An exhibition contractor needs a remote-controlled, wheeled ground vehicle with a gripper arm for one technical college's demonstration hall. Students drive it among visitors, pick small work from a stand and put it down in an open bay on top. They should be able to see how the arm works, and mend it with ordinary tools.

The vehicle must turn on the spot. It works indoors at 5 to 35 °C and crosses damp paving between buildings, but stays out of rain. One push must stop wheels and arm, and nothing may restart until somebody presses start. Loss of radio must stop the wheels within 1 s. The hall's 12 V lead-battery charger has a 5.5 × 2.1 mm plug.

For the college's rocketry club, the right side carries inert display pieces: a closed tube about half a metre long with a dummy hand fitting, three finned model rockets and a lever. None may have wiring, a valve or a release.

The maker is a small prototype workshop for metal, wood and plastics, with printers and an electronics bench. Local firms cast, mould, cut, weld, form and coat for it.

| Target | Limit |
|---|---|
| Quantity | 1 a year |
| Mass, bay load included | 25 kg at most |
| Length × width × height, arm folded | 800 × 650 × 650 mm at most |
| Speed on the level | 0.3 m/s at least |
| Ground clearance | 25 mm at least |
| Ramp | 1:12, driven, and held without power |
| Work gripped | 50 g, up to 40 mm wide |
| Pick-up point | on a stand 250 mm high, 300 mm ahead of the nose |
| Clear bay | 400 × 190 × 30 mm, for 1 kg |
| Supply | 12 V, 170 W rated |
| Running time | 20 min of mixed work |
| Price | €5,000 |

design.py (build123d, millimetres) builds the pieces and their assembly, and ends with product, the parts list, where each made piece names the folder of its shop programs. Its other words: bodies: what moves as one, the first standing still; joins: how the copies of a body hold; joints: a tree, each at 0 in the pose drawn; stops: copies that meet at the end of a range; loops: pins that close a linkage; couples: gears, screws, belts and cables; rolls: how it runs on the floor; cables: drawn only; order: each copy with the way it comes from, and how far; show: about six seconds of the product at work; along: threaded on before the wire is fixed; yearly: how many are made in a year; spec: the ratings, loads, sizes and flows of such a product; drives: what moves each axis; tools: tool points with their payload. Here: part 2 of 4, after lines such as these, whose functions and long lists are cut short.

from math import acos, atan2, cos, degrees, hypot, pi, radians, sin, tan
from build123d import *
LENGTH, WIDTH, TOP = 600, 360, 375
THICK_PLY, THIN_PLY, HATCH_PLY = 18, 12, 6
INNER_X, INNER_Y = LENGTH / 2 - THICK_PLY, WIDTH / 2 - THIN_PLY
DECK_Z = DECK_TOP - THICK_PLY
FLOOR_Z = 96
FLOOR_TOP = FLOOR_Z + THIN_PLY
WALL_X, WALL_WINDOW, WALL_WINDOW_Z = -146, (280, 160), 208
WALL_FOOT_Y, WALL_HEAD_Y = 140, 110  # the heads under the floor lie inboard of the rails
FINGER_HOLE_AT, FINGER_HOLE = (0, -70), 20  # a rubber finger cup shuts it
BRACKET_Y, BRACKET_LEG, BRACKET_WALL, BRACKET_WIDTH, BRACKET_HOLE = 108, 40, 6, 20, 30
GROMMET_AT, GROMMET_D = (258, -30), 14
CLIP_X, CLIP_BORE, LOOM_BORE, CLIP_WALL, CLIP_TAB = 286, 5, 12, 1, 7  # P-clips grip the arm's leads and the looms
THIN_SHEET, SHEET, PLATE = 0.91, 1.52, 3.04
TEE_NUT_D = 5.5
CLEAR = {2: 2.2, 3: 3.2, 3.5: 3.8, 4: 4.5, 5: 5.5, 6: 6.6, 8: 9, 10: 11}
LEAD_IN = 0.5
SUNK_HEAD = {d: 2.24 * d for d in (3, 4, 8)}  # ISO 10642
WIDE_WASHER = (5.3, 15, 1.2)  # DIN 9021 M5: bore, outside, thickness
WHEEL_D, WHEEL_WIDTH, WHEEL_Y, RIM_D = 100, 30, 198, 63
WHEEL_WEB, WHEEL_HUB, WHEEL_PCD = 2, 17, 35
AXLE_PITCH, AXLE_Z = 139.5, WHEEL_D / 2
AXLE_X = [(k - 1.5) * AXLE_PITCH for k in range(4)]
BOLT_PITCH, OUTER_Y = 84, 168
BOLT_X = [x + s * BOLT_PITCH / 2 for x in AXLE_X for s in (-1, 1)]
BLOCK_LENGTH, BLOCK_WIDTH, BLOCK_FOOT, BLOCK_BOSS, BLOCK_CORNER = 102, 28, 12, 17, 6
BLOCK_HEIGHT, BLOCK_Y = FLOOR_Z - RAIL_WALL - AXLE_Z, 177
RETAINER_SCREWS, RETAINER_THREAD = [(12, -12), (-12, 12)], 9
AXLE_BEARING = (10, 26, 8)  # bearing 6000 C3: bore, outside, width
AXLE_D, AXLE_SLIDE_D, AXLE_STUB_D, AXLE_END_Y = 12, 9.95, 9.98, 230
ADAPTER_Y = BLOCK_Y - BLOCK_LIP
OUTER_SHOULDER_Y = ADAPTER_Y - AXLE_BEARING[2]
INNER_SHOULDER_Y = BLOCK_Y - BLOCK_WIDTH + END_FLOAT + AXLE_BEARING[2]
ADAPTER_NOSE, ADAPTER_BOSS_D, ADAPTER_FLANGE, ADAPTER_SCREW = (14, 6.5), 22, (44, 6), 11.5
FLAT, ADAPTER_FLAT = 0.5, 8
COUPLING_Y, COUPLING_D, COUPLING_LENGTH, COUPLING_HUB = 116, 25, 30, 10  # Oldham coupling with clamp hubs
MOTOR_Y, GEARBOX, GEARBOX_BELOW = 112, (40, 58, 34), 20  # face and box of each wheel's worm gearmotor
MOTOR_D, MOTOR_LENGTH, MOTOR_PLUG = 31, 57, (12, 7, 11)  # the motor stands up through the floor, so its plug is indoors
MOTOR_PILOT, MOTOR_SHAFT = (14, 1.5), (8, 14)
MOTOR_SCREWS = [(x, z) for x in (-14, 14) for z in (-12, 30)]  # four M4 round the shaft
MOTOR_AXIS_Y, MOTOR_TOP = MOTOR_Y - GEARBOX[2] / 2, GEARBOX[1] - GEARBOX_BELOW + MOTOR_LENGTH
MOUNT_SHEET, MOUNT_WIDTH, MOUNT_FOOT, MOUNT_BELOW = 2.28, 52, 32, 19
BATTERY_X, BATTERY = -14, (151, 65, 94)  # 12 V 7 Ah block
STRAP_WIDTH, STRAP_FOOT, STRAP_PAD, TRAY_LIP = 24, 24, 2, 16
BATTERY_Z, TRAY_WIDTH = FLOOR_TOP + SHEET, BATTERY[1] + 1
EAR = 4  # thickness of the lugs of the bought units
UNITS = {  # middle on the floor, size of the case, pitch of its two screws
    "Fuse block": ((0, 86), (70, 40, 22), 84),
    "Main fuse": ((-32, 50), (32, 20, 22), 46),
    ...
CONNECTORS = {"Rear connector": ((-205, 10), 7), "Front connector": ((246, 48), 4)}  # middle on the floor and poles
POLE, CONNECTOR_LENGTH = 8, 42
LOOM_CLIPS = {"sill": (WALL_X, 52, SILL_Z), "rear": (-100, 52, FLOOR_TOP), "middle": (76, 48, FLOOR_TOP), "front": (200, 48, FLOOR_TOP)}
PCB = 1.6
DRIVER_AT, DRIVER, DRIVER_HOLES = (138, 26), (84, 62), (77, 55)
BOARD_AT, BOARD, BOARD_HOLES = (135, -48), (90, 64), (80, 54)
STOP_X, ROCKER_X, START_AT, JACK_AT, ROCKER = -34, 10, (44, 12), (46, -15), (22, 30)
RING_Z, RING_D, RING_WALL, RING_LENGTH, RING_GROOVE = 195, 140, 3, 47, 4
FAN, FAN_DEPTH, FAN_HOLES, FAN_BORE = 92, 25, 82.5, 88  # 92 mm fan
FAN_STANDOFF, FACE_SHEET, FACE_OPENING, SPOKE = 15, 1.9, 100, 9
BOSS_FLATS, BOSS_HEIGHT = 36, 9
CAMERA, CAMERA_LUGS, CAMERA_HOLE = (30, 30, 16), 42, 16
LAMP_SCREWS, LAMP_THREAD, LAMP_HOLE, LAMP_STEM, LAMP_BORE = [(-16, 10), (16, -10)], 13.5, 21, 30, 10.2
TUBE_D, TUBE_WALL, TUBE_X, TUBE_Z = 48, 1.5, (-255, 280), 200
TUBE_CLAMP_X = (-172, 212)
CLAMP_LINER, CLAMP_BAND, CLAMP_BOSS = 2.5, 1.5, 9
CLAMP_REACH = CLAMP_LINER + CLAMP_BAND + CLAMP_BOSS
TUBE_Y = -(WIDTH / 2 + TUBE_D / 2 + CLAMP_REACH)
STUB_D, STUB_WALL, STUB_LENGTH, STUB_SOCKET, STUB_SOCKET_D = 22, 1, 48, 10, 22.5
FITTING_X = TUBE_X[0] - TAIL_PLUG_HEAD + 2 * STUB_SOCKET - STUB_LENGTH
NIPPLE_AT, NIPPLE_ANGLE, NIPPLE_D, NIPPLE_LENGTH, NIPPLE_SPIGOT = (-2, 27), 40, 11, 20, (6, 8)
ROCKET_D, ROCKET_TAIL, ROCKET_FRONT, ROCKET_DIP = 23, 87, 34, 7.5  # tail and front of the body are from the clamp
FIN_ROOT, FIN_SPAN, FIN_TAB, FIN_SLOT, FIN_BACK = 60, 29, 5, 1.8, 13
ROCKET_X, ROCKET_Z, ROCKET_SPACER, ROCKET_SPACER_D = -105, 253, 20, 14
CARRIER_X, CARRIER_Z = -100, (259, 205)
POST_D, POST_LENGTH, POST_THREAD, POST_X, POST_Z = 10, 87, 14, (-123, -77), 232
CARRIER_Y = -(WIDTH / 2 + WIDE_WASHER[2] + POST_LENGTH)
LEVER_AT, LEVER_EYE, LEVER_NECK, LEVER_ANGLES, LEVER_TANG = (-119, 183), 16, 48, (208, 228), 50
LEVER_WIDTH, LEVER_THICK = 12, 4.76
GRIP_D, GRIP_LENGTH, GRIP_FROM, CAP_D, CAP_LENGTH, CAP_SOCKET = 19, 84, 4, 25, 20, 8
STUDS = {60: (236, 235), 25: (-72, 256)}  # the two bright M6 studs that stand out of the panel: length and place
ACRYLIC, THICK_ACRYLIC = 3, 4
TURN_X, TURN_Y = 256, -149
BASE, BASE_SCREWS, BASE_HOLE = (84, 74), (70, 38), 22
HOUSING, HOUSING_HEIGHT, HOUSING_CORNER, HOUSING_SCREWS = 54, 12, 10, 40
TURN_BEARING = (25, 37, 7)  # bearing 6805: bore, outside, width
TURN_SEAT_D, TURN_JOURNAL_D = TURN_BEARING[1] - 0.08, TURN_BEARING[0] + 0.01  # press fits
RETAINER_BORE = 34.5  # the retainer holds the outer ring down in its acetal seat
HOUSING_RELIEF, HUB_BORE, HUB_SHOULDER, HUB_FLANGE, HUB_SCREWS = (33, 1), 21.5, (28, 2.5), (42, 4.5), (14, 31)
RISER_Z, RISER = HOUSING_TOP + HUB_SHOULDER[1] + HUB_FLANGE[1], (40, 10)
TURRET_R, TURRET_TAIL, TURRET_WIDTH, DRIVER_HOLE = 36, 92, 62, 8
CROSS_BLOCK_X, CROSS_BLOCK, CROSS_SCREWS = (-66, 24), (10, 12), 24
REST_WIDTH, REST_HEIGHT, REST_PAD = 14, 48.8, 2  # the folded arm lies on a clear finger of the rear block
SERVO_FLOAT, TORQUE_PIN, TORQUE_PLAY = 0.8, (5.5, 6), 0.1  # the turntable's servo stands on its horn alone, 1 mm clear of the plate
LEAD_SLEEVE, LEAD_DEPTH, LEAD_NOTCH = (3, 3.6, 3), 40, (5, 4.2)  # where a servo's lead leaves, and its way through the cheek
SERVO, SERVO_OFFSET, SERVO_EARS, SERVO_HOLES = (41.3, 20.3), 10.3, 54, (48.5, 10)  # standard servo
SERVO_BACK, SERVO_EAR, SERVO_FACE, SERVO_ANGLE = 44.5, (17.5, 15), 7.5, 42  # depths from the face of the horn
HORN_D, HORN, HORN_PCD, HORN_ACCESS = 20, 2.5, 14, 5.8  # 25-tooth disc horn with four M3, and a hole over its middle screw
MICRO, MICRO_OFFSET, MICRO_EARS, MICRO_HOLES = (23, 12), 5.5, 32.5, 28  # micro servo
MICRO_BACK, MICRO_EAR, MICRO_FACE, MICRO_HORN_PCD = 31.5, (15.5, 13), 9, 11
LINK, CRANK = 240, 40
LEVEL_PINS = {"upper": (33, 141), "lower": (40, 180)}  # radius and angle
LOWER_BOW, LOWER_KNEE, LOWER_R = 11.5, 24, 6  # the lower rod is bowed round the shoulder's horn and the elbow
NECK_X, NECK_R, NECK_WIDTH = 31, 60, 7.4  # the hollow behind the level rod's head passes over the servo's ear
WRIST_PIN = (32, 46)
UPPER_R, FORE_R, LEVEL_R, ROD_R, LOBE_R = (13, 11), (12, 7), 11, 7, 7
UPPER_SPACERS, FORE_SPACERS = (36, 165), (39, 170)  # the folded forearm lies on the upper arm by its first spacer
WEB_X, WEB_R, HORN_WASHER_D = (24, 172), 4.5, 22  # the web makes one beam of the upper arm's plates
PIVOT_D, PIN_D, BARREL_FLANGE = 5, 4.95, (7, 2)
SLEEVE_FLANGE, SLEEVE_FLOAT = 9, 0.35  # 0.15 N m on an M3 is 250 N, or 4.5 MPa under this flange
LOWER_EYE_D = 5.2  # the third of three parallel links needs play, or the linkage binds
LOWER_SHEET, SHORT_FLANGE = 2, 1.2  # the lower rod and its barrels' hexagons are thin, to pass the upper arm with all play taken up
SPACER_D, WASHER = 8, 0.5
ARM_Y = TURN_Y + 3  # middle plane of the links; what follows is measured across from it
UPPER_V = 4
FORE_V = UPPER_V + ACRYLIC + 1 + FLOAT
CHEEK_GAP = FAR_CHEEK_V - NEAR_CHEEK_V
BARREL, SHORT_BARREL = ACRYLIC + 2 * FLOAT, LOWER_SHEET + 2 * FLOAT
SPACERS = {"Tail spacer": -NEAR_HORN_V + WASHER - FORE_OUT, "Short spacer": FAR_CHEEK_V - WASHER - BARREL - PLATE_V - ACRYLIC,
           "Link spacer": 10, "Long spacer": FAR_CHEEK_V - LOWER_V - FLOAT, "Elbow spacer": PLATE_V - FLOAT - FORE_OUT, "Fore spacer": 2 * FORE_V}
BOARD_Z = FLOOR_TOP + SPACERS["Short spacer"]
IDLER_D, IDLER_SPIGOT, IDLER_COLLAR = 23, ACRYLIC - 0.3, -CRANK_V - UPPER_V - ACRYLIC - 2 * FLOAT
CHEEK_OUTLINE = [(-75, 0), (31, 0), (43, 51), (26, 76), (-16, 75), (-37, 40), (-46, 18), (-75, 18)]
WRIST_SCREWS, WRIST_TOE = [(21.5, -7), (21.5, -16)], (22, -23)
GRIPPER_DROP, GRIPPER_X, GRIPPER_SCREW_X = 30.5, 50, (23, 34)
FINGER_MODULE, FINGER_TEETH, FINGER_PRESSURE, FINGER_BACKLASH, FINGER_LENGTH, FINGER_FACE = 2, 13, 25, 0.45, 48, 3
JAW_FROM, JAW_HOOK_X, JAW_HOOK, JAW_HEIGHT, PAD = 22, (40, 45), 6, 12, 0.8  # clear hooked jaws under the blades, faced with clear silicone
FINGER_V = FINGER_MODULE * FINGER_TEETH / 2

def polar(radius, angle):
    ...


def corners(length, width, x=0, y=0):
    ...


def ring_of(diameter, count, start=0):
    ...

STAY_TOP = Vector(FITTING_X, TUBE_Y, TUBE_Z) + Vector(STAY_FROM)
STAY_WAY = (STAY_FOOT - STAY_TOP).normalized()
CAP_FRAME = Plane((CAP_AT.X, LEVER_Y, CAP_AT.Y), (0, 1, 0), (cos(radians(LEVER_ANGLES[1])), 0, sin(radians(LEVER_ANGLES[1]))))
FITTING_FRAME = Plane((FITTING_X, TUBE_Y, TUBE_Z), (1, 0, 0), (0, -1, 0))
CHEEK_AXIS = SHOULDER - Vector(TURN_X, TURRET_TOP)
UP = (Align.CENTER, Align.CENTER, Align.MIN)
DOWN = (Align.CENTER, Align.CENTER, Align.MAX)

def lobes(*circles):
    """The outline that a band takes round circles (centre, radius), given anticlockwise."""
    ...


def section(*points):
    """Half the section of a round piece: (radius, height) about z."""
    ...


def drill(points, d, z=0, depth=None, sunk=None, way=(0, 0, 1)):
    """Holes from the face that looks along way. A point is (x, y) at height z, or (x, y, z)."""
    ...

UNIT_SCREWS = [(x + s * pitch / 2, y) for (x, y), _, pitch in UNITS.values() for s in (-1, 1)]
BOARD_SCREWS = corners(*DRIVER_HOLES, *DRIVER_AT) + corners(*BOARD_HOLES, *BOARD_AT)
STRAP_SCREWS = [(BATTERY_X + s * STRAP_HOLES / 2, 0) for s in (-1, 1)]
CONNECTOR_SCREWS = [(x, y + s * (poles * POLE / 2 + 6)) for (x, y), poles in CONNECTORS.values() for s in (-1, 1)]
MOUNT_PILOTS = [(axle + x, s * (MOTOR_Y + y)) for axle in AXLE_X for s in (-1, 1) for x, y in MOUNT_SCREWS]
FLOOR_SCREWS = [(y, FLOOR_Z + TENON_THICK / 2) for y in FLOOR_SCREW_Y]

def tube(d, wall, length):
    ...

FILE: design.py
def make_fin():
    """x runs forward along the root; what lies below y = 0 sits in the body's slot."""
    with BuildPart() as fin:
        with BuildSketch() as outline:
            Polygon((0, -FIN_TAB), (FIN_ROOT, -FIN_TAB), (FIN_ROOT, 1), (0, FIN_SPAN + 2), align=None)
            fillet(outline.vertices().sort_by(Axis.Y)[-1], 2)
        extrude(amount=SHEET)
    return fin.part


def make_rocket_spacer():
    return tube(ROCKET_SPACER_D, (ROCKET_SPACER_D - CLEAR[8]) / 2, ROCKET_SPACER)


def make_post():
    with BuildPart() as post:
        Cylinder(POST_D / 2, POST_LENGTH, align=UP)
        chamfer(post.edges().filter_by(GeomType.CIRCLE), 0.3)
        drill([(0, 0)], 5, POST_LENGTH, POST_THREAD)
        drill([(0, 0)], 5, 0, POST_THREAD, way=(0, 0, -1))
    return post.part


def make_carrier():
    """Its holes are at the vehicle's x and height."""
    top, bottom = [(CARRIER_X, z) for z in CARRIER_Z]
    rear, front = [(x, POST_Z) for x in POST_X]
    with BuildPart() as carrier:
        extrude(lobes((top, 11), (rear, 7), (LEVER_AT, 7), (bottom, 12), (front, 7)), amount=PLATE)
        drill([top, bottom], CLEAR[8])
        drill([rear, front], CLEAR[5])
        drill([LEVER_AT], CLEAR[4])
    return carrier.part


# ---------------------------------------------------------------- turntable
SERVO_SCREWS = corners(*SERVO_HOLES, -SERVO_OFFSET)
TORQUE_PINS = SERVO_SCREWS[:2]
HORN_SCREWS = ring_of(HORN_PCD, 4, 45)
CROSS_BLOCK_SCREWS = [(x, s * CROSS_SCREWS / 2) for x in CROSS_BLOCK_X for s in (-1, 1)]
MICRO_SCREWS = [(s * MICRO_HOLES / 2 - MICRO_OFFSET, 0) for s in (-1, 1)]
MICRO_HORN_SCREWS, FINGER_SCREWS = ring_of(MICRO_HORN_PCD, 2), ring_of(MICRO_HORN_PCD, 2, 90)


def servo_cutout():
    """Window, notch for the lead and screw holes for a standard servo whose shaft is at the origin."""
    with BuildSketch() as cutout:
        with Locations((-SERVO_OFFSET, 0)):
            RectangleRounded(SERVO[0] + 0.4, SERVO[1] + 0.4, 0.8)
        with Locations((SERVO[0] / 2 - SERVO_OFFSET, 0)):
            RectangleRounded(2 * LEAD_NOTCH[0], LEAD_NOTCH[1], 0.8)
        with Locations(*SERVO_SCREWS):
            Circle(CLEAR[3] / 2)
    return cutout.sketch


def make_base_plate():
    with BuildPart() as plate:
        with BuildSketch():
            RectangleRounded(*BASE, 3)
        extrude(amount=THICK_ACRYLIC)
        drill([(0, 0)], BASE_HOLE)
        drill(corners(*BASE_SCREWS) + corners(HOUSING_SCREWS, HOUSING_SCREWS), CLEAR[3])
    return plate.part


def make_turntable_housing():
    """The post in the middle holds the servo's horn still."""
    with BuildPart() as housing:
        with BuildSketch():
            RectangleRounded(HOUSING, HOUSING, HOUSING_CORNER)
        extrude(amount=HOUSING_HEIGHT)
        drill([(0, 0)], TURN_SEAT_D, HOUSING_HEIGHT, TURN_BEARING[2], sunk=TURN_SEAT_D + 2 * LEAD_IN)
        drill([(0, 0)], HOUSING_RELIEF[0], HOUSING_HEIGHT, TURN_BEARING[2] + HOUSING_RELIEF[1])
        Cylinder(HORN_D / 2, HOUSING_HEIGHT, align=UP)
        drill(HORN_SCREWS + corners(HOUSING_SCREWS, HOUSING_SCREWS), CLEAR[3])
    return housing.part


def make_bearing_retainer():
    with BuildPart() as retainer:
        with BuildSketch():
            RectangleRounded(HOUSING, HOUSING, HOUSING_CORNER)
        extrude(amount=SHEET)
        drill([(0, 0)], RETAINER_BORE)
        drill(corners(HOUSING_SCREWS, HOUSING_SCREWS), CLEAR[3])
    return retainer.part


def make_turntable_hub():
    """z = 0 is the shoulder on the bearing's inner ring."""
    bore, journal, shoulder, flange = HUB_BORE / 2, TURN_JOURNAL_D / 2, HUB_SHOULDER[0] / 2, HUB_FLANGE[0] / 2
    low, top = -TURN_BEARING[2], HUB_SHOULDER[1] + HUB_FLANGE[1]
    with BuildPart() as hub:
        revolve(section((bore, low), (journal - 0.4, low), (journal, low + 0.4), (journal, 0), (shoulder, 0), (shoulder, HUB_SHOULDER[1]),
                        (flange - 0.4, HUB_SHOULDER[1]), (flange, HUB_SHOULDER[1] + 0.4), (flange, top), (bore, top)), Axis.Z)
        drill(corners(*HUB_SCREWS), 3)
    return hub.part


def make_riser():
    with BuildPart() as riser:
        with BuildSketch():
            RectangleRounded(*RISER, 2)
        extrude(amount=ACRYLIC)
        drill([(s * HUB_SCREWS[0] / 2, 0) for s in (-1, 1)], CLEAR[3])
    return riser.part


def make_turret_plate():
    """The flanks of the notch take the servo's torque by its two pins, which are free to slide up and along it."""
    with BuildPart() as plate:
        with BuildSketch():
            Circle(TURRET_R)
            with Locations((-TURRET_TAIL / 2, 0)):
                RectangleRounded(TURRET_TAIL, TURRET_WIDTH, 5)
            with Locations((-SERVO_OFFSET, 0)):
                RectangleRounded(SERVO[0] + 2 * SERVO_FLOAT, SERVO[1] + 2 * SERVO_FLOAT, 1.5, mode=Mode.SUBTRACT)
            with Locations((TORQUE_PINS[0][0], 0)):
                RectangleRounded(9, SERVO_HOLES[1] + TORQUE_PIN[0] + TORQUE_PLAY, 1, mode=Mode.SUBTRACT)
        extrude(amount=THICK_ACRYLIC)
        drill(corners(*HUB_SCREWS) + CROSS_BLOCK_SCREWS, CLEAR[3])
        drill(corners(*BASE_SCREWS)[:2], DRIVER_HOLE)  # the driver reaches the base plate's screws through these
    return plate.part


def make_cross_block():
    """Cut from 10 mm sheet; y = 0 stands on the turret plate."""
    thick, high = CROSS_BLOCK
    with BuildPart() as block:
        Box(CHEEK_GAP, high, thick, align=(Align.CENTER, Align.MIN, Align.MIN))
        drill([(s * CROSS_SCREWS / 2, 0) for s in (-1, 1)], 3, thick / 2, way=(0, -1, 0))
        for s in (-1, 1):
            drill([(s * CHEEK_GAP / 2, high / 2)], 3, thick / 2, 10, way=(s, 0, 0))
    return block.part


def make_arm_rest():
    """The rear cross block, with a finger that carries the folded arm."""
    with BuildPart() as rest:
        add(make_cross_block())
        with Locations((ARM_Y - TURN_Y, 0)):
            Box(REST_WIDTH, REST_HEIGHT, CROSS_BLOCK[0], align=(Align.CENTER, Align.MIN, Align.MIN))
        fillet([e for e in rest.edges().filter_by(Axis.Z).filter_by(GeomType.LINE) if abs(e.center().Y - CROSS_BLOCK[1]) < 0.01 and abs(e.center().X) < REST_WIDTH], 1.5)
    return rest.part


def make_cheek():
    """x is from the turntable's axis, y from the turret plate."""
    with BuildPart() as cheek:
        with BuildSketch() as outline:
            Polygon(*CHEEK_OUTLINE, align=None)
            fillet([v for v in outline.vertices() if v.Y > 1], 7)
            with Locations(Location(CHEEK_AXIS, SERVO_ANGLE)):
                add(servo_cutout(), mode=Mode.SUBTRACT)
        extrude(amount=ACRYLIC)
        drill([(x, CROSS_BLOCK[1] / 2) for x in CROSS_BLOCK_X] + [CHEEK_AXIS + polar(*pin) for pin in LEVEL_PINS.values()], CLEAR[3])
    return cheek.part


# ---------------------------------------------------------------- links: each lies along +x from its first pivot
def link_plate(outline, screws, pivots=(), eye=PIVOT_D, thick=ACRYLIC):
    with BuildPart() as plate:
        extrude(outline, amount=thick, dir=(0, 0, 1))
        if screws:
            drill(screws, CLEAR[3])
        if pivots:
            drill(pivots, eye)
    return plate.part


def make_driven_arm_plate():
    with BuildPart() as plate:
        add(link_plate(lobes(((0, 0), UPPER_R[0]), ((LINK, 0), UPPER_R[1])), HORN_SCREWS + [(x, 0) for x in UPPER_SPACERS], [(LINK, 0)]))
        drill([(0, 0)], HORN_ACCESS)
    return plate.part


def make_idle_arm_plate():
    return link_plate(lobes(((0, 0), UPPER_R[0]), ((LINK, 0), UPPER_R[1])), [(x, 0) for x in UPPER_SPACERS], [(0, 0), (LINK, 0)])


def make_arm_web():
    """Faced to thickness, so that the sheet's tolerance stays out of the elbow."""
    with BuildPart() as web:
        extrude(lobes(*[((x, 0), WEB_R) for x in WEB_X]), amount=2 * UPPER_V, dir=(0, 0, 1))
        drill([(x, 0) for x in UPPER_SPACERS], 3)
    return web.part


def make_horn_washer():
    """Clamps the driven plate on the horn, all round its holes."""
    with BuildPart() as washer:
        Cylinder(HORN_WASHER_D / 2, SHEET, align=UP)
        drill([(0, 0)], HORN_ACCESS)
        drill(HORN_SCREWS, CLEAR[3])
    return washer.part


def make_forearm_plate():
    return link_plate(lobes(((0, 0), FORE_R[0]), ((LINK, 0), FORE_R[1])), [(x, 0) for x in (0, *FORE_SPACERS, LINK)])


def make_tail_plate():
    outline = lobes(((-CRANK, 0), LOBE_R + 1), ((0, 0), FORE_R[0])) + lobes(((0, 0), FORE_R[0]), ((LINK, 0), FORE_R[1]))
    return link_plate(outline, [(x, 0) for x in (-CRANK, 0, *FORE_SPACERS, LINK)])


def make_rod():
    return link_plate(lobes(((0, 0), ROD_R), ((LINK, 0), ROD_R)), [], [(0, 0), (LINK, 0)])


def make_lower_rod():
    line = [(0, 0), (LOWER_KNEE, LOWER_BOW), (LINK - LOWER_KNEE, LOWER_BOW), (LINK, 0)]
    with BuildSketch() as outline:
        for start, end in zip(line, line[1:]):
            add(lobes((start, LOWER_R), (end, LOWER_R)))
    return link_plate(outline.sketch, [], [line[0], line[-1]], LOWER_EYE_D, LOWER_SHEET)


def make_level_rod():
    with BuildSketch() as outline:
        add(lobes(((0, 0), LEVEL_R), ((LINK, 0), ROD_R)))
        with Locations((NECK_X, -NECK_WIDTH - NECK_R)):
            Circle(NECK_R, mode=Mode.SUBTRACT)
    return link_plate(outline.sketch, [], [(0, 0), (LINK, 0)])


def make_crank():
    return link_plate(lobes(((0, 0), HORN_D / 2 + 2), ((CRANK, 0), LOBE_R)), HORN_SCREWS + [(CRANK, 0)], [(0, 0)])


def make_elbow_plate():
    pins = [polar(*WRIST_PIN), polar(*LEVEL_PINS["upper"]), polar(*LEVEL_PINS["lower"])]
    return link_plate(lobes(*[(p, LOBE_R) for p in pins], ((0, 0), LOBE_R + 2)), pins, [(0, 0)])


def make_wrist_plate():
    top = polar(*WRIST_PIN)
    return link_plate(lobes(((0, 0), LOBE_R + 1), (WRIST_TOE, 5), (top, LOBE_R)), WRIST_SCREWS + [top], [(0, 0)])


def make_wrist_block():
    """Faced to thickness, so that the sheet's tolerance stays out of the wrist; the origin is the wrist's pivot."""
    back, front = WRIST_SCREWS[0][0] - 5, GRIPPER_SCREW_X[1] + 5
    with BuildPart() as block:
        with BuildSketch() as outline:
            Polygon((back, -GRIPPER_DROP), (front, -GRIPPER_DROP), (front, -17), (back + 11, -1), (back, -1), align=None)
            fillet([v for v in outline.vertices() if v.Y > 1 - GRIPPER_DROP], 2)
        extrude(amount=2 * UPPER_V)
        drill(WRIST_SCREWS, CLEAR[3])
        drill([(x, -GRIPPER_DROP) for x in GRIPPER_SCREW_X], 3, UPPER_V, 9.5, way=(0, -1, 0))
    return block.part


def make_gripper_plate():
    """Seen from above; the origin is under the wrist's pivot."""
    servo = MICRO_OFFSET - FINGER_V
    with BuildPart() as plate:
        with BuildSketch():
            add(lobes(((GRIPPER_SCREW_X[0], 0), 7), ((GRIPPER_X - 5, -22), 5), ((GRIPPER_X + 5, -22), 5), ((GRIPPER_X + 3, FINGER_V), 7), ((GRIPPER_X - 3, FINGER_V), 7)))
            with Locations((GRIPPER_X, servo)):
                Rectangle(MICRO[1] + 0.3, MICRO[0] + 0.2, mode=Mode.SUBTRACT)
        extrude(amount=ACRYLIC)
        drill([(GRIPPER_X, servo + s * MICRO_HOLES / 2) for s in (-1, 1)], CLEAR[2])
        drill([(x, 0) for x in GRIPPER_SCREW_X] + [(GRIPPER_X, FINGER_V)], CLEAR[3])
    return plate.part


def finger(teeth):
    """A blade along +x on a toothed root; teeth gives the involute teeth's places from +y, in pitches."""
    pitch_r, pressure = FINGER_V, radians(FINGER_PRESSURE)
    base_r, tip_r, root_r = pitch_r * cos(pressure), pitch_r + 0.9 * FINGER_MODULE, pitch_r - 1.25 * FINGER_MODULE

    def half(r):
        roll = acos(min(base_r / r, 1))
        return degrees((pi * FINGER_MODULE - FINGER_BACKLASH) / 4 / pitch_r + tan(pressure) - pressure - tan(roll) + roll)

    with BuildSketch() as outline:
        Circle(root_r)
        add(lobes(((0, FINGER_FACE - 6), 6), ((FINGER_LENGTH - 1.5, FINGER_FACE - 1.5), 1.5)))
        for k in teeth:
            mid = 90 + k * 360 / FINGER_TEETH
            one, other = [[polar(r, mid + s * half(r)) for r in (root_r - 1, base_r, pitch_r, tip_r)] for s in (-1, 1)]
            with BuildLine():
                for flank in (one, other):
                    Line(*flank[:2])
                    ThreePointArc(*flank[1:])
                Line(one[0], other[0])
                Line(one[-1], other[-1])
            make_face()
    return outline.sketch


def make_driven_finger():
    with BuildPart() as piece:
        extrude(finger((-1, 0, 1)), amount=ACRYLIC, dir=(0, 0, 1))
        drill(FINGER_SCREWS, CLEAR[2])
    return piece.part


def make_idle_finger():
    return link_plate(finger((-1.5, -0.5, 0.5, 1.5)), [], [(0, 0)])


def jaw_face():
    """The gripping face in a finger's frame: flat behind, and hooked inward at the tip so that round work is caged."""
    crest = FINGER_FACE + JAW_HOOK
    with BuildLine() as face:
        FilletPolyline((JAW_FROM, FINGER_FACE), (JAW_HOOK_X[0], FINGER_FACE), (JAW_HOOK_X[1], crest), (FINGER_LENGTH, crest), radius=2)
    return face.wire()


def make_jaw():
    with BuildPart() as jaw:
        with BuildSketch():
            with BuildLine():
                add(jaw_face())
                Polyline((FINGER_LENGTH, FINGER_FACE + JAW_HOOK), (FINGER_LENGTH, 0), (JAW_FROM, -FINGER_FACE), (JAW_FROM, FINGER_FACE))
            make_face()
        extrude(amount=JAW_HEIGHT, dir=(0, 0, 1))
    return jaw.part


def pivot_post(journal, flange):
    """A tapped pivot post: its end at z = 0 is drawn against a spacer; its hexagon keeps the link on and takes a 7 mm spanner."""
    pin = PIN_D / 2
    with BuildPart() as barrel:
        revolve(section((0, 0), (pin - 0.3, 0), (pin, 0.3), (pin, journal), (0, journal)), Axis.Z)
        with BuildSketch(Plane.XY.offset(journal)):
            RegularPolygon(BARREL_FLANGE[0] / 2, 6, major_radius=False)
        extrude(amount=flange)
        Hole(1.5)
    return barrel.part


def make_barrel():
    return pivot_post(BARREL, BARREL_FLANGE[1])


def make_short_barrel():
    return pivot_post(SHORT_BARREL, SHORT_FLANGE)


def make_idler_pin():
    """The horn's screws clamp its flange on the crank, which its spigot centres; the idle arm plate turns on its other end."""
    pin, end = PIN_D / 2, IDLER_COLLAR + BARREL
    with BuildPart() as idler:
        revolve(section((0, -IDLER_SPIGOT), (pin - 0.3, -IDLER_SPIGOT), (pin, 0.3 - IDLER_SPIGOT), (pin, 0), (IDLER_D / 2, 0), (IDLER_D / 2, IDLER_COLLAR),
                        (pin, IDLER_COLLAR), (pin, end - 0.3), (pin - 0.3, end), (0, end)), Axis.Z)
        drill(HORN_SCREWS, CLEAR[3], IDLER_COLLAR, sunk=SUNK_HEAD[3])
    return idler.part


def sleeve(length, journal):
    """Half a pivot: its end at z = 0 meets the other half, and the outer plate is clamped on its flange."""
    bore, pin, flange = CLEAR[3] / 2, PIN_D / 2, SLEEVE_FLANGE / 2
    with BuildPart() as piece:
        revolve(section((bore, 0), (pin - 0.2, 0), (pin, 0.2), (pin, journal), (flange, journal), (flange, length), (bore, length)), Axis.Z)
    return piece.part


def make_long_sleeve():
    return sleeve(FORE_V, UPPER_V + ACRYLIC + SLEEVE_FLOAT)


def make_short_sleeve():
    return sleeve(UPPER_V, ACRYLIC / 2 + SLEEVE_FLOAT)


def make_fore_spacer():
    return tube(SPACER_D, (SPACER_D - CLEAR[3]) / 2, SPACERS["Fore spacer"])


def make_elbow_spacer():
    return tube(SPACER_D, (SPACER_D - CLEAR[3]) / 2, SPACERS["Elbow spacer"])


def make_tail_spacer():
    return tube(SPACER_D, (SPACER_D - CLEAR[3]) / 2, SPACERS["Tail spacer"])


def make_short_spacer():
    return tube(SPACER_D, (SPACER_D - CLEAR[3]) / 2, SPACERS["Short spacer"])


def make_link_spacer():
    return tube(SPACER_D, (SPACER_D - CLEAR[3]) / 2, SPACERS["Link spacer"])


def make_long_spacer():
    return tube(SPACER_D, (SPACER_D - CLEAR[3]) / 2, SPACERS["Long spacer"])


# ---------------------------------------------------------------- standard parts
def screw(d, length, head, socket, point=0):
    """head: its outline (radius, height) from the shank outward; socket: the key's size, or 0 for a cross recess."""
    tip = [(0.1, -length), (d / 2, point - length)] if point else [(0.38 * d, -length), (d / 2, min(0.12 * d, 0.6) - length)]
    top = head[-1][1]
    with BuildPart() as piece:
        revolve(section((0, -length), *tip, *head, (0, top)), Axis.Z)
        with BuildSketch(Plane.XY.offset(top)):
            if socket:
                RegularPolygon(socket / 2, 6, major_radius=False)
            else:
                Rectangle(0.9 * d, 0.2 * d)
                Rectangle(0.2 * d, 0.9 * d)
        extrude(amount=-0.35 * d, mode=Mode.SUBTRACT)
    return piece.part


def make_cap_screw(d, length):
    r, key = {10: (8, 8), 4: (3.5, 3)}[d]
    return screw(d, length, [(d / 2, 0), (r, 0), (r, 0.9 * d), (r - 0.09 * d, d)], key)


def make_button_screw(d, length):
    r, key, high = {3: 2.85, 4: 3.8, 5: 4.75, 6: 5.25, 8: 7}[d], {3: 2, 4: 2.5, 5: 3, 6: 4, 8: 5}[d], 0.55 * d
    return screw(d, length, [(d / 2, 0), (r, 0), (r, 0.15 * high), (0.91 * r, 0.4 * high), (0.7 * r, 0.75 * high), (0.44 * r, high)], key)


def make_sunk_screw(d, length):
    r = SUNK_HEAD[d] / 2
    return screw(d, length, [(d / 2, d / 2 - r), (r, 0)], {3: 2, 4: 2.5, 8: 5}[d])


def make_pan_screw(d, length):
    return screw(d, length, [(d / 2, 0), (d, 0), (d, 0.36 * d), (0.6 * d, 0.8 * d)], 0)


def make_wood_screw(d, length):
    return screw(d, length, [(d / 2, -d / 2), (d, 0)], 0, 1.2 * d)


def make_tapping_screw(d, length):
    return screw(d, length, [(d / 2, 0), (0.95 * d, 0), (0.95 * d, 0.48 * d), (0.62 * d, 0.83 * d)], 0, 0.8 * d)


def make_set_screw(d, length):
    return screw(d, length, [(d / 2, 0)], d / 2)


def make_nut(d, flats, high, collar=0):
    with BuildPart() as nut:
        with BuildSketch():
            RegularPolygon(flats / 2, 6, major_radius=False)
        extrude(amount=high)
        if collar:
            with Locations((0, 0, high)):
                Cone(0.47 * flats, 0.4 * flats, collar, align=UP)
        Hole(d / 2)
    return nut.part


def make_square_nut(d, flats, high):
    """DIN 562; beside a servo it bears on the case and needs no spanner."""
    with BuildPart() as nut:
        Box(flats, flats, high, align=UP)
        Hole(d / 2)
    return nut.part


def make_washer(bore, outside, thick):
    return tube(outside, (outside - bore) / 2, thick)


def make_inner_ring(size, shoulder):
    return tube(shoulder, (shoulder - size[0]) / 2, size[2])


def make_outer_ring(size, shoulder):
    return tube(size[1], (size[1] - shoulder) / 2 - 0.1, size[2])


def make_tee_nut():
    # Four prongs under the flange bite into the board and hold it there; the barrel and flange alone are drawn
    with BuildPart() as nut:
        revolve(section((2, -8), (TEE_NUT_D / 2, -8), (TEE_NUT_D / 2, 0), (7.5, 0), (7.5, 1.2), (2, 1.2)), Axis.Z)
    return nut.part


def make_grommet():
    r = GROMMET_D / 2
    with BuildPart() as grommet:
        revolve(section((r - 1.5, -THICK_PLY - 3), (r - 0.5, -THICK_PLY - 3), (r + 0.8, -THICK_PLY), (r, -THICK_PLY), (r, 0), (r + 3, 0), (r + 2, 2), (r - 1.5, 2)), Axis.Z)
    return grommet.part


def make_finger_cup():
    r = FINGER_HOLE / 2
    with BuildPart() as cup:
        revolve(section((0, -15), (r - 2, -15), (r + 0.8, -HATCH_PLY), (r, -HATCH_PLY), (r, 0), (r + 2.5, 0), (r + 2, 1), (r - 1.5, 1), (r - 1.5, -HATCH_PLY), (r - 3, -13.5), (0, -13.5)), Axis.Z)
    return cup.part


def make_cable_clip(bore):
    """The leads run along x; the tab lies toward +y."""
    r, reach = bore / 2 + CLIP_WALL, bore / 2 + CLIP_TAB
    with BuildPart() as clip:
        with BuildSketch(Plane.YZ):
            Rectangle(reach + 4.5, 2 * CLIP_WALL, align=Align.MIN)
            with Locations((0, r)):
                Circle(r)
                Circle(bore / 2, mode=Mode.SUBTRACT)
        extrude(amount=4.5, both=True)
        drill([(0, reach)], CLEAR[3])
    return clip.part


def make_grip_pad():
    with BuildPart() as pad:
        with BuildSketch():
            make_face(jaw_face().offset_2d(PAD, side=Side.LEFT).edges())
        extrude(amount=JAW_HEIGHT, dir=(0, 0, 1))
    return pad.part


def make_rest_pad():
    with BuildPart() as pad:
        Box(CROSS_BLOCK[0], REST_WIDTH, REST_PAD, align=UP)
    return pad.part


# ---------------------------------------------------------------- bought units
RIM_SEAT = [(RIM_D / 2, -13.3), (28.2, -12), (26, -3), (26, 3), (28.2, 12), (RIM_D / 2, 13.3)]


def make_tyre():
    r, side = WHEEL_D / 2, WHEEL_WIDTH / 2
    tread = [p for z in (-7, -2.5, 2.5, 7) for p in ((r, z - 0.6), (r - 1, z), (r, z + 0.6))]
    with BuildPart() as tyre:
        with BuildSketch(Plane.XZ) as half:
            Polygon(*RIM_SEAT[::-1], (33, -side + 0.6), (36, -side), (r, -side), *tread, (r, side), (36, side), (33, side - 0.6), align=None)
            fillet([v for v in half.vertices() if v.X > r - 0.1 and abs(v.Y) > side - 0.1], 7)
        revolve(axis=Axis.Z)
    return tyre.part


def make_wheel_centre():
    bore, web, rim = AXLE_BEARING[0] / 2, WHEEL_WEB / 2, RIM_D / 2
    dish = [(23, web), (24.5, 3), (27, 12.5), (29, 14.5), (rim, 14.5)]
    with BuildPart() as centre:
        revolve(section((bore, -web), *[(r, -z) for r, z in dish], *RIM_SEAT, *dish[::-1], (13, web), (12, 9), (9, 12), (9, WHEEL_HUB), (bore, WHEEL_HUB)), Axis.Z)
        drill(ring_of(WHEEL_PCD, 3, 60), CLEAR[4])
    return centre.part


def make_coupling():
    """The motor's hub stands on z = 0. The disc between the hubs lets the two shafts stand 1 mm and 2 degrees out of line."""
    # Hubs, clamp screws and disc are one solid
    r, far = COUPLING_D / 2, COUPLING_LENGTH - COUPLING_HUB
    with BuildPart() as coupling:
        revolve(section((MOTOR_SHAFT[0] / 2, 0), (r - 0.5, 0), (r, 0.5), (r, COUPLING_HUB), (r - 0.5, COUPLING_HUB), (r - 0.5, far), (r, far), (r, COUPLING_LENGTH - 0.5),
                        (r - 0.5, COUPLING_LENGTH), (AXLE_STUB_D / 2, COUPLING_LENGTH), (AXLE_STUB_D / 2, far - 1), (MOTOR_SHAFT[0] / 2, far - 1)), Axis.Z)
        for z in (4, COUPLING_LENGTH - 4):
            with Locations((r, 0, z)):
                Box(COUPLING_D, 1, 8, mode=Mode.SUBTRACT)
            drill([(8.5, r, z)], 6, depth=r - 4, way=(0, 1, 0))
            with Locations(Plane((8.5, 4, z), z_dir=(0, 1, 0)).location):
                Cylinder(2.75, 3, align=UP)
                Cylinder(1.5, 10, align=DOWN)
    return coupling.part


def make_gearmotor():
    """The gearbox's face is z = 0 with the shaft on the z axis; the motor stands toward +y."""
    # The keyed two-pin plug on its end cap is drawn pushed home
    width, length, depth = GEARBOX
    with BuildPart() as motor:
        with BuildSketch():
            with Locations((0, length / 2 - GEARBOX_BELOW)):
                RectangleRounded(width, length, 7)
        extrude(amount=-depth)
        Cylinder(MOTOR_PILOT[0] / 2, MOTOR_PILOT[1], align=UP)
        with Locations(Plane((0, MOTOR_TOP, -depth / 2), (1, 0, 0), (0, 1, 0)).location):
            Cylinder(MOTOR_D / 2, MOTOR_LENGTH, align=DOWN)
            Box(*MOTOR_PLUG, align=UP)
            Box(2, MOTOR_PLUG[1] + 3, MOTOR_PLUG[2] - 3, align=UP)
        drill([(0, 0)], MOTOR_SHAFT[0] + 0.1, MOTOR_PILOT[1], MOTOR_PILOT[1] + 12)
        drill(MOTOR_SCREWS, 4, 0, 9)
    return motor.part

def make_motor_shaft():
    d, length = MOTOR_SHAFT
    with BuildPart() as shaft:
        with Locations((0, 0, -12)):
            Cylinder(d / 2, length + 12, align=UP)
        with Locations((d / 2 - FLAT, 0, 4)):
            Box(2, d, length, align=(Align.MIN, Align.CENTER, Align.MIN), mode=Mode.SUBTRACT)
    return shaft.part


def servo_case(size, offset, ears, back, ear, face, boss, screws, hole, shaft):
    """The horn's face is z = 0 on the shaft's axis; the case lies below it and toward -x."""
    with BuildPart() as case:
        with BuildSketch(Plane.XY.offset(-back)):
            with Locations((-offset, 0)):
                RectangleRounded(*size, 1)
        extrude(amount=back - face)
        with BuildSketch(Plane.XY.offset(-ear[0])):
            with Locations((-offset, 0)):
                RectangleRounded(ears, size[1] - 1.5, 1.5)
        extrude(amount=ear[0] - ear[1])
        with Locations((0, 0, -face)):
            Cylinder(*boss, align=UP)
        drill(screws, hole)
        drill([(0, 0)], shaft + 0.1, 0, face + 5)
    return case.part


def make_servo():
    with BuildPart() as servo:
        add(servo_case(SERVO, SERVO_OFFSET, SERVO_EARS, SERVO_BACK, SERVO_EAR, SERVO_FACE, (6.5, 1.7), SERVO_SCREWS, 3.4, 5.9))
        with Locations((SERVO[0] / 2 - SERVO_OFFSET, 0, -LEAD_DEPTH)):
            Box(*LEAD_SLEEVE, align=(Align.MIN, Align.CENTER, Align.CENTER))
    return servo.part


def make_servo_output():
    # The horn sits on a spline and is held by the screw that comes with the servo; shaft, horn and screw are one solid
    with BuildPart() as output:
        revolve(section((0, -SERVO_FACE - 5), (2.95, -SERVO_FACE - 5), (2.95, -5.4), (4.4, -5.4), (4.4, -HORN), (HORN_D / 2, -HORN), (HORN_D / 2, 0), (3.2, 0), (3.2, -2), (0, -2)), Axis.Z)
        drill(HORN_SCREWS, 3)
    return output.part


def make_micro_servo():
    return servo_case(MICRO, MICRO_OFFSET, MICRO_EARS, MICRO_BACK, MICRO_EAR, MICRO_FACE, (5.7, 4), MICRO_SCREWS, CLEAR[2], 4.8)


def make_micro_output():
    with BuildPart() as output:
        revolve(section((0, -MICRO_FACE - 5), (2.4, -MICRO_FACE - 5), (2.4, -4.6), (3.5, -4.6), (3.5, 0), (0, 0)), Axis.Z)
        with BuildSketch():
            SlotOverall(MICRO_HORN_PCD + 6, 6)
        extrude(amount=-2)
        drill(MICRO_HORN_SCREWS, 2)
    return output.part


def make_battery():
    with BuildPart() as battery:
        with BuildSketch():
            RectangleRounded(*BATTERY[:2], 3)
        extrude(amount=BATTERY[2])
        chamfer(battery.edges().group_by(Axis.Z)[-1] + battery.edges().group_by(Axis.Z)[0], 1)
        with Locations(*[(12 - BATTERY[0] / 2, s * 22, BATTERY[2]) for s in (-1, 1)]):
            Box(6.3, 0.8, 6, align=UP)
    return battery.part


def make_strap_pad():
    with BuildPart() as pad:
        Box(BATTERY[0] - 20, STRAP_WIDTH, STRAP_PAD + 0.8, align=DOWN)
    return pad.part


def terminals(name, count):
    """Places of a unit's terminals on its lid, from its middle."""
    length, width, height = UNITS[name][1]
    return [((k - (count - 1) / 2) * length / (count + 0.5), width / 2 - 5, height) for k in range(count)]


def make_unit(name, count, ribs=0):
    _, (length, width, height), pitch = UNITS[name]
    with BuildPart() as unit:
        with BuildSketch():
            RectangleRounded(length, width, 2)
        extrude(amount=height)
        with BuildSketch():
            SlotCenterToCenter(pitch, 10)
        extrude(amount=EAR)
        drill([(s * pitch / 2, 0) for s in (-1, 1)], 3.4)
        with Locations(*terminals(name, count)):
            Cylinder(2, 4, align=UP)
        if ribs:
            with Locations((0, -5, height)):
                with GridLocations(length / (ribs + 0.5), 0, ribs, 1):
                    Box(3.5, min(19, width - 12), 6, align=UP)
    return unit.part


def make_connector(name):
    """A keyed plug and socket with a latch, the wires along x; the socket has two lugs."""
    # Plug and socket are one solid, as when mated
    width = CONNECTORS[name][1] * POLE
    with BuildPart() as connector:
        Box(CONNECTOR_LENGTH, width, POLE, align=UP)
        Box(14, width + 2, POLE + 2, align=UP)
        with Locations((4, POLE / 2, POLE)):
            Box(22, 6, 4, align=UP)
        with BuildSketch():
            SlotCenterToCenter(width + 12, 10, rotation=90)
        extrude(amount=EAR)
        drill([(0, s * (width / 2 + 6)) for s in (-1, 1)], 3.4)
    return connector.part


def make_motor_driver():
    length, width = DRIVER
    with BuildPart() as driver:
        Box(length, width, PCB, align=UP)
        drill(corners(*DRIVER_HOLES), CLEAR[3])
        with Locations((length / 2 - 6, 0, PCB)):
            Box(9, 36, 11, align=UP)
        with Locations((0, 5 - width / 2, PCB)):
            Box(15, 6, 7, align=UP)
        with Locations((16, 0, PCB)):
            with GridLocations(0, 14, 1, 2):
                Cylinder(5, 12, align=UP)
        with Locations((-10, 0, PCB)):
            with GridLocations(12, 10, 2, 4):
                Box(7, 6.5, 2.3, align=UP)
    return driver.part


def make_stop_button():
    with BuildPart() as button:
        revolve(section((0, -42), (10, -42), (10, -14), (11, -14), (11, 0), (14, 0), (14, 6), (9, 6), (9, 12), (20, 12), (20, 17), (14, 22), (0, 23)), Axis.Z)
        with Locations((-5, 0, -42), (5, 0, -42)):
            Box(0.8, 4.8, 7, align=DOWN)
    return button.part


def make_start_button():
    with BuildPart() as button:
        revolve(section((0, -22), (7, -22), (7, -10), (8, -10), (8, 0), (9.5, 0), (9, 2), (6, 2), (6, 4), (0, 4.5)), Axis.Z)
        with Locations((-4, 0, -22), (4, 0, -22)):
            Box(0.8, 4.8, 7, align=DOWN)
    return button.part


def make_main_switch():
    with BuildPart() as switch:
        Box(*ROCKER, 20, align=DOWN)
        with Locations(*[(0, s * (ROCKER[1] / 2 - 1.25), 0) for s in (-1, 1)]):
            Box(ROCKER[0], 2.5, 16, align=DOWN, mode=Mode.SUBTRACT)
        with BuildSketch(Plane.YZ) as catches:
            edge, catch = ROCKER[1] / 2, -SHEET - 0.03
            Polygon((edge - 1, -17), (edge, -17), (edge, -8), (edge + 0.7, catch), (edge, catch), (edge, -0.4), (edge - 1, -0.4), align=None)
            mirror(about=Plane.YZ)
        extrude(catches.sketch, amount=5, both=True)
        Box(ROCKER[0] + 4, ROCKER[1] + 3, 2, align=UP)
        with BuildSketch(Plane.YZ):
            Polygon((-12, 2), (12, 2), (12, 7), (0, 4), (-12, 3), align=None)
        extrude(amount=9, both=True)
        with Locations((0, -6, -20), (0, 6, -20)):
            Box(6.3, 0.8, 9, align=DOWN)
    return switch.part


def make_charge_socket():
    with BuildPart() as socket:
        revolve(section((0, -13), (3.25, -13), (3.25, -8), (4, -8), (4, 0), (5, 0), (5, 2), (2.8, 2), (2.8, -7), (1, -7), (1, 0), (0, 0)), Axis.Z)
    return socket.part


def make_fan_frame():
    with BuildPart() as frame:
        with BuildSketch():
            RectangleRounded(FAN, FAN, 5)
            Circle(FAN_BORE / 2, mode=Mode.SUBTRACT)
        extrude(amount=FAN_DEPTH)
        with BuildSketch():
            Circle(17)
            Rectangle(FAN, 4)
            Rectangle(4, FAN)
        extrude(amount=3)
        Cylinder(4, 16, align=UP)
        drill(corners(FAN_HOLES, FAN_HOLES), CLEAR[4])
    return frame.part


def make_fan_rotor():
    with BuildPart() as rotor:
        with Locations((0, 0, 3.1)):
            Cylinder(17, FAN_DEPTH - 5, align=UP)
        with Locations((0, 0, 13)):
            with PolarLocations(28, 7):
                Box(28, 20, 1.2, rotation=(40, 0, 0))
        drill([(0, 0)], 8.1, 0, 16.1, way=(0, 0, -1))
    return rotor.part


def make_camera():
    with BuildPart() as camera:
        Box(*CAMERA, align=UP)
        Cylinder(CAMERA_HOLE / 2 - 1, THICK_PLY - 2, align=DOWN)
        with BuildSketch():
            SlotCenterToCenter(CAMERA_LUGS, 9)
        extrude(amount=2)
        drill([(s * CAMERA_LUGS / 2, 0) for s in (-1, 1)], CLEAR[3])
    return camera.part


def make_headlamp():
    with BuildPart() as lamp:
        revolve(section((0, -LAMP_STEM), (5, -LAMP_STEM), (5, 0), (17, 0), (17, 4), (10, 12), (6, 12), (6, 11), (7, 11), (7, 10), (0, 10)), Axis.Z)
    return lamp.part


def make_headlamp_lens():
    with BuildPart() as lens:
        revolve(section((0, 10), (7, 10), (7, 11), (6, 11), (6, 12), (4.5, 14), (2, 15), (0, 15)), Axis.Z)
    return lens.part


def make_led():
    with BuildPart() as led:
        revolve(section((0, 0), (2.9, 0), (2.9, 1), (2.5, 1), (2.5, 6.1), (1.8, 7.9), (0, 8.6)), Axis.Z)
        with Locations((-1.25, 0), (1.25, 0)):
            Box(0.5, 0.5, 4, align=DOWN)
    return led.part


def make_clamp_band(d):
    """A two-screw pipe clamp about z, its M8 boss along +x."""
    # Its two halves and the screws that draw them together are one solid, as when shut
    inner = d / 2 + CLAMP_LINER
    outer = inner + CLAMP_BAND
    with BuildPart() as band:
        Cylinder(outer, 16)
        Cylinder(outer + 1, 4)
        Box(6, 2 * outer + 18, 16)
        with Locations(*[Plane((0, s * (outer + 4.5), 0), z_dir=(-1, 0, 0)).location for s in (-1, 1)]):
            Cylinder(2.5, 16)
            with Locations((0, 0, 3)):
                Cylinder(4.2, 3.5, align=UP)
        with BuildSketch(Plane.YZ):
            RegularPolygon(6.5, 6, major_radius=False)
        extrude(amount=outer + CLAMP_BOSS)
        Hole(inner)
        drill([(outer + CLAMP_BOSS, 0, 0)], 8, depth=CLAMP_BOSS + 0.5, way=(1, 0, 0))
    return band.part


def make_clamp_liner(d):
    bore, back = d / 2, d / 2 + CLAMP_LINER
    with BuildPart() as liner:
        revolve(section((bore, -10.5), (back + 1, -10.5), (back + 1, -8), (back, -8), (back, 8), (back + 1, 8), (back + 1, 10.5), (bore, 10.5)), Axis.Z)
    return liner.part


# ---------------------------------------------------------------- where each copy stands, in the order of assembly
X, Y, Z = Vector(1, 0, 0), Vector(0, 1, 0), Vector(0, 0, 1)
PLACES, BODIES, JOINS, GROUPS, ORDER = {}, {"hull": []}, [], [], []


def frame(origin, z=Z, x=None):
    return Plane(Vector(origin), x_dir=x, z_dir=z).location


def on(base, point, z=0, flip=False):
    """A place at a point of another frame, looking along its +z, or along its -z if flipped."""
    return base * Pos(*(*tuple(point)[:2], z)) * Rot(180 * flip, 0, 0)


def axis_of(at):
    return Plane(at).z_dir


def place(piece, at, body="hull"):
    PLACES.setdefault(piece, []).append(at)
    name = f"{piece}-{len(PLACES[piece])}"
    BODIES.setdefault(body, []).append(name)
    return name


def step(steps, names, way, travel):
    steps.append({"put": list(names), "from": [round(v, 4) for v in way], "travel": travel} if steps else {"put": list(names)})


def fit(steps, piece, places, body="hull", way=None, travel=40):
    """Places copies and notes their step; each comes from its own +z unless way says otherwise."""
    places = places if isinstance(places, list) else [places]
    names, ways = [place(piece, at, body) for at in places], [way or axis_of(at) for at in places]
    for one in dict.fromkeys(tuple(round(v, 4) for v in w) for w in ways):
        step(steps, [n for n, w in zip(names, ways) if (w - Vector(one)).length < 0.01], one, travel)
    return names if len(names) > 1 else names[0]


def fit_unit(steps, parts, at, way=None, travel=40):
    """The parts (piece, body) of one bought unit go in together."""
    names = [place(piece, at, body) for piece, body in parts]
    step(steps, names, way or axis_of(at), travel)
    return names


def fit_group(steps, name, group, way, travel):
    GROUPS.append({"group": name, "steps": group})
    step(steps, ["@" + name], way, travel)


def join(one, other, how):
    JOINS.append([one, other, how])


def fit_clip(steps, piece, at, bore):
    fit(steps, piece, at)
    fit(steps, "Pan screw 2.9x13", on(at, (0, bore / 2 + CLIP_TAB), 2 * CLIP_WALL))


# Running gear: eight like wheel units, each built on the bench with its own motor and put in from below.
floor = fit(ORDER, "Floor", Pos(0, 0, FLOOR_Z))
for name in fit(ORDER, "Tee nut", [frame((*p, FLOOR_Z), -Z) for p in STRAP_SCREWS]):
    join(name, floor, "press")
fit(ORDER, "Strip", Pos(0, -WIDTH / 2, FLOOR_TOP))
fit(ORDER, "Left strip", Pos(0, WIDTH / 2, FLOOR_TOP))
SIDES = {"right": Rot(0, 0, 0), "left": Rot(0, 0, 180)}
WHEELS, AXLES, MOTORS = [], {}, {}


def across(turn, x, y, z=AXLE_Z):
    """A place on one side, looking outward."""
    return turn * frame((x, -y, z), -Y, X)


for side, turn in SIDES.items():
    out = axis_of(turn * frame((0, 0, 0), -Y))
    fit(ORDER, "Rail", turn * frame((0, -WIDTH / 2, FLOOR_Z), -Z, -X))
    for k, x in enumerate(AXLE_X):
        body, unit = f"{side} axle {k + 1}", []
        AXLES[body] = across(turn, x, WHEEL_Y)
        axle = fit(unit, "Axle", across(turn, x, INNER_SHOULDER_Y), body)
        for seat, way in ((OUTER_SHOULDER_Y, out), (INNER_SHOULDER_Y - AXLE_BEARING[2], -out)):
            inner, _ = fit_unit(unit, [("Axle bearing inner", body), ("Axle bearing outer", "hull")], across(turn, x, seat), way, 80)
            join(inner, axle, "press")
        block = across(turn, x, BLOCK_Y) * Rot(0, 180, 0)
        fit(unit, "Bearing block", block, way=out, travel=90)
        fit(unit, "Axle retainer", on(block, (0, 0), BLOCK_WIDTH))
        fit(unit, "Button screw M3x8", [on(block, p, BLOCK_WIDTH + SHEET) for p in RETAINER_SCREWS])
        at = across(turn, x, ADAPTER_Y)
        fit(unit, "Hub adapter", at, body, travel=70)
        fit(unit, "Set screw M4x5", at * frame((AXLE_BEARING[0] / 2 - FLAT + 5, 0, ADAPTER_SCREW), X), body, travel=15)
        WHEELS.append([body, fit_unit(unit, [("Tyre", body), ("Wheel centre", body)], AXLES[body], travel=50)[0]])
        fit(unit, "Button screw M4x8", [on(AXLES[body], p, WHEEL_WEB / 2) for p in ring_of(WHEEL_PCD, 3, 60)], body)
        fit(unit, "Washer M8", across(turn, x, WHEEL_Y + WHEEL_HUB), body)
        fit(unit, "Locknut M8", across(turn, x, WHEEL_Y + WHEEL_HUB + 1.6), body)
        coupling = fit(unit, "Coupling", across(turn, x, COUPLING_Y), body, -out)
        motor, face = [], across(turn, x, MOTOR_Y)
        fit(motor, "Motor bracket", face)
        MOTORS[body] = fit_unit(motor, [("Gearmotor", "hull"), ("Gearmotor shaft", body)], face, -out)
        fit(motor, "Button screw M4x10", [on(face, p, MOUNT_SHEET) for p in MOTOR_SCREWS])
        fit_group(unit, f"{side} motor {k + 1}", motor, -out, 40)
        for shaft in (axle, MOTORS[body][1]):
            join(coupling, shaft, "clamp")
        fit_group(ORDER, body, unit, -Z, 100)
    fit(ORDER, "Cap screw M10x30", [turn * Pos(x, -OUTER_Y, FLOOR_TOP + THIN_SHEET) for x in BOLT_X])
fit(ORDER, "Pan screw 3.5x13", [frame((*p, FLOOR_Z - MOUNT_SHEET), -Z) for p in MOUNT_PILOTS])

# Electrics on the floor
fit(ORDER, "Battery tray", Pos(BATTERY_X, 0, FLOOR_TOP))
fit(ORDER, "Battery", Pos(BATTERY_X, 0, BATTERY_Z))
unit = []
strap = fit(unit, "Battery strap", Pos(BATTERY_X, 0, BATTERY_Z))
join(fit(unit, "Strap pad", Pos(BATTERY_X, 0, BATTERY_Z + BATTERY[2] + STRAP_PAD), way=-Z, travel=100), strap, "glue")
fit_group(ORDER, "strap", unit, Z, 110)
fit(ORDER, "Button screw M4x16", [Pos(*p, BATTERY_Z + SHEET) for p in STRAP_SCREWS])
for name, (spot, *_) in (UNITS | CONNECTORS).items():
    fit(ORDER, name, Pos(*spot, FLOOR_TOP))
fit(ORDER, "Pan screw 2.9x13", [Pos(*p, FLOOR_TOP + EAR) for p in UNIT_SCREWS + CONNECTOR_SCREWS])
fit(ORDER, "Short spacer", [Pos(*p, FLOOR_TOP) for p in BOARD_SCREWS])
fit(ORDER, "Motor driver", Pos(*DRIVER_AT, BOARD_Z))
fit(ORDER, "Control board", Pos(*BOARD_AT, BOARD_Z))
fit(ORDER, "Pan screw 2.9x16", [Pos(*p, BOARD_Z + PCB) for p in BOARD_SCREWS])

# Cross wall
fit(ORDER, "Cross wall", frame((WALL_X - THICK_PLY / 2, 0, 0), X, Y), way=Z)
for spot in LOOM_CLIPS.values():
    fit_clip(ORDER, "Loom clip", Pos(*spot), LOOM_BORE)
fit(ORDER, "Pan screw 3.5x32", [frame((WALL_X, s * WALL_FOOT_Y, FLOOR_Z), -Z) for s in (-1, 1)])

# Right side panel with its display pieces, dressed on the bench
panel, right = [], frame((0, -INNER_Y, 0), -Y, X)
RIGHT_SIDE = panel
fit(panel, "Right panel", right)
for length, spot in STUDS.items():
    fit(panel, f"Button screw M6x{length}", on(right, spot, 0, True), travel=70)
    fit(panel, "Washer M6", on(right, spot, THIN_PLY), travel=60)
    fit(panel, "Nut M6", on(right, spot, THIN_PLY + 1.6), travel=60)
unit, along = [], lambda x, z=X: frame((x, TUBE_Y, TUBE_Z), z, Y)
side_tube = fit(unit, "Side tube", along(TUBE_X[0]))
for x in TUBE_CLAMP_X:
    _, liner = fit_unit(unit, [("Tube clamp", "hull"), ("Tube clamp liner", "hull")], along(x), X if x > 0 else -X, 100)
    join(liner, side_tube, "clamp")
join(fit(unit, "Front plug", along(TUBE_X[1])), side_tube, "glue")
tail_plug = fit(unit, "Tail plug", along(TUBE_X[0], -X))
stub = fit(unit, "Stub", along(FITTING_X - STUB_SOCKET), way=-X)
fitting = fit(unit, "Fitting", FITTING_FRAME.location, way=-X)
nipple = fit(unit, "Nipple", FITTING_FRAME.location * frame(NIPPLE_AT, polar(1, NIPPLE_ANGLE)), travel=12)
for pair in ((tail_plug, side_tube), (stub, tail_plug), (fitting, stub), (nipple, fitting)):
    join(*pair, "glue")
fit_group(panel, "tube", unit, -Y, 40)
fit(panel, "Sunk screw M8x20", [on(right, (x, TUBE_Z), 0, True) for x in TUBE_CLAMP_X])


def fit_rocket(steps, name, x, y, z, dip, roll):
    """y is the face that the clamp's boss bears on."""
    unit, clamp = [], frame((x, y - ROCKET_D / 2 - CLAMP_REACH, z), (cos(radians(dip)), 0, -sin(radians(dip))), Y)
    at = clamp * Rot(0, 0, roll)
    body = fit(unit, "Rocket body", at)
    for k in range(3):
        radial = at * Rot(0, 0, 120 * k)
        fin = fit(unit, "Fin", radial * frame((ROCKET_D / 2, -SHEET / 2, FIN_BACK - ROCKET_TAIL), Y, Z), way=Plane(radial).x_dir, travel=10)
        join(fin, body, "glue")
    join(fit_unit(unit, [("Rocket clamp", "hull"), ("Rocket clamp liner", "hull")], clamp, travel=50)[1], body, "clamp")
    join(fit(unit, "Rocket nose", at * Pos(0, 0, ROCKET_FRONT)), body, "glue")
    fit_group(steps, name, unit, -Y, 60)


fit(panel, "Wide washer M5", [on(right, (x, POST_Z), THIN_PLY) for x in POST_X])
fit(panel, "Rocket spacer", on(right, (ROCKET_X, ROCKET_Z), THIN_PLY))
fit_rocket(panel, "inner rocket", ROCKET_X, -WIDTH / 2 - ROCKET_SPACER, ROCKET_Z, ROCKET_DIP, 90)
fit(panel, "Sunk screw M8x40", on(right, (ROCKET_X, ROCKET_Z), 0, True))
unit, carrier = [], frame((0, CARRIER_Y, 0), -Y, X)
fit(unit, "Carrier", carrier)
fit(unit, "Post", [on(carrier, (x, POST_Z), 0, True) for x in POST_X])
fit(unit, "Button screw M5x10", [on(carrier, (x, POST_Z), PLATE) for x in POST_X])
fit_rocket(unit, "outer rocket", CARRIER_X, CARRIER_Y - PLATE, CARRIER_Z[0], ROCKET_DIP, 90)
fit_rocket(unit, "lower rocket", CARRIER_X, CARRIER_Y - PLATE, CARRIER_Z[1], 0, -90)
fit(unit, "Button screw M8x12", [on(carrier, (CARRIER_X, z), 0, True) for z in CARRIER_Z])
fit_group(panel, "carrier", unit, -Y, 100)
fit(panel, "Wide washer M5", [on(right, (x, POST_Z), 0, True) for x in POST_X])
fit(panel, "Button screw M5x25", [on(right, (x, POST_Z), -WIDE_WASHER[2], True) for x in POST_X])
stay = fit(panel, "Stay", frame(STAY_TOP, STAY_WAY))
unit = []
lever = fit(unit, "Lever", on(carrier, LEVER_AT, PLATE))
grip = fit(unit, "Grip", CAP_FRAME.location * Pos(0, 0, CAP_SOCKET - GRIP_LENGTH), travel=60)
cap = fit(unit, "Grip cap", CAP_FRAME.location)
for pair in ((stay, fitting), (grip, lever), (cap, grip), (stay, cap)):
    join(*pair, "glue")
fit_group(panel, "lever", unit, STAY_WAY, 40)
fit(panel, "Button screw M4x16", on(carrier, LEVER_AT, PLATE + LEVER_THICK))
fit(panel, "Locknut M4", on(carrier, LEVER_AT, 0, True), travel=12)


# End panels
def fit_end(name, panel, at):
    fit(panel, "Deck bracket", [at * frame((s * BRACKET_Y, DECK_Z, 0), -Y, -Z) for s in (-1, 1)], way=-axis_of(at))
    fit(panel, "Sunk screw M4x25", [on(at, (s * BRACKET_Y, DECK_Z - BRACKET_HOLE), THICK_PLY) for s in (-1, 1)])
    fit_group(ORDER, name, panel, axis_of(at), 60)
    fit(ORDER, "Wood screw 3x35", [on(at, p, THICK_PLY) for p in FLOOR_SCREWS])


panel, front = [], frame((INNER_X, 0, 0), X, Y)
FAN_AT, ties = on(front, (0, RING_Z), THICK_PLY), corners(FAN_HOLES, FAN_HOLES)
guard = FAN_DEPTH + FAN_STANDOFF
front_panel = fit(panel, "Front panel", front)
FAN_PARTS = fit_unit(panel, [("Fan", "hull"), ("Fan rotor", "fan")], FAN_AT)
fit(panel, "Fan standoff", [on(FAN_AT, p, FAN_DEPTH) for p in ties])
fit(panel, "Washer M4", [on(FAN_AT, p, -THICK_PLY, True) for p in ties])
fit(panel, "Cap screw M4x50", [on(FAN_AT, p, -THICK_PLY - 0.8, True) for p in ties], travel=60)
join(fit(panel, "Front ring", on(FAN_AT, (0, 0), -RING_GROOVE), travel=50), front_panel, "glue")
unit = []
fit(unit, "Fan guard", on(FAN_AT, (0, 0), guard))
fit(unit, "Front boss", on(FAN_AT, (0, 0), guard + ACRYLIC))
fit(unit, "Button screw M4x20", on(FAN_AT, (0, 0), guard + ACRYLIC + BOSS_HEIGHT))
fit(unit, "Locknut M4", on(FAN_AT, (0, 0), guard, True))
fit_group(panel, "fan guard", unit, X, 40)
fit(panel, "Face plate", on(FAN_AT, (0, 0), guard + ACRYLIC))
fit(panel, "Button screw M4x12", [on(FAN_AT, p, guard + ACRYLIC + FACE_SHEET) for p in ties])
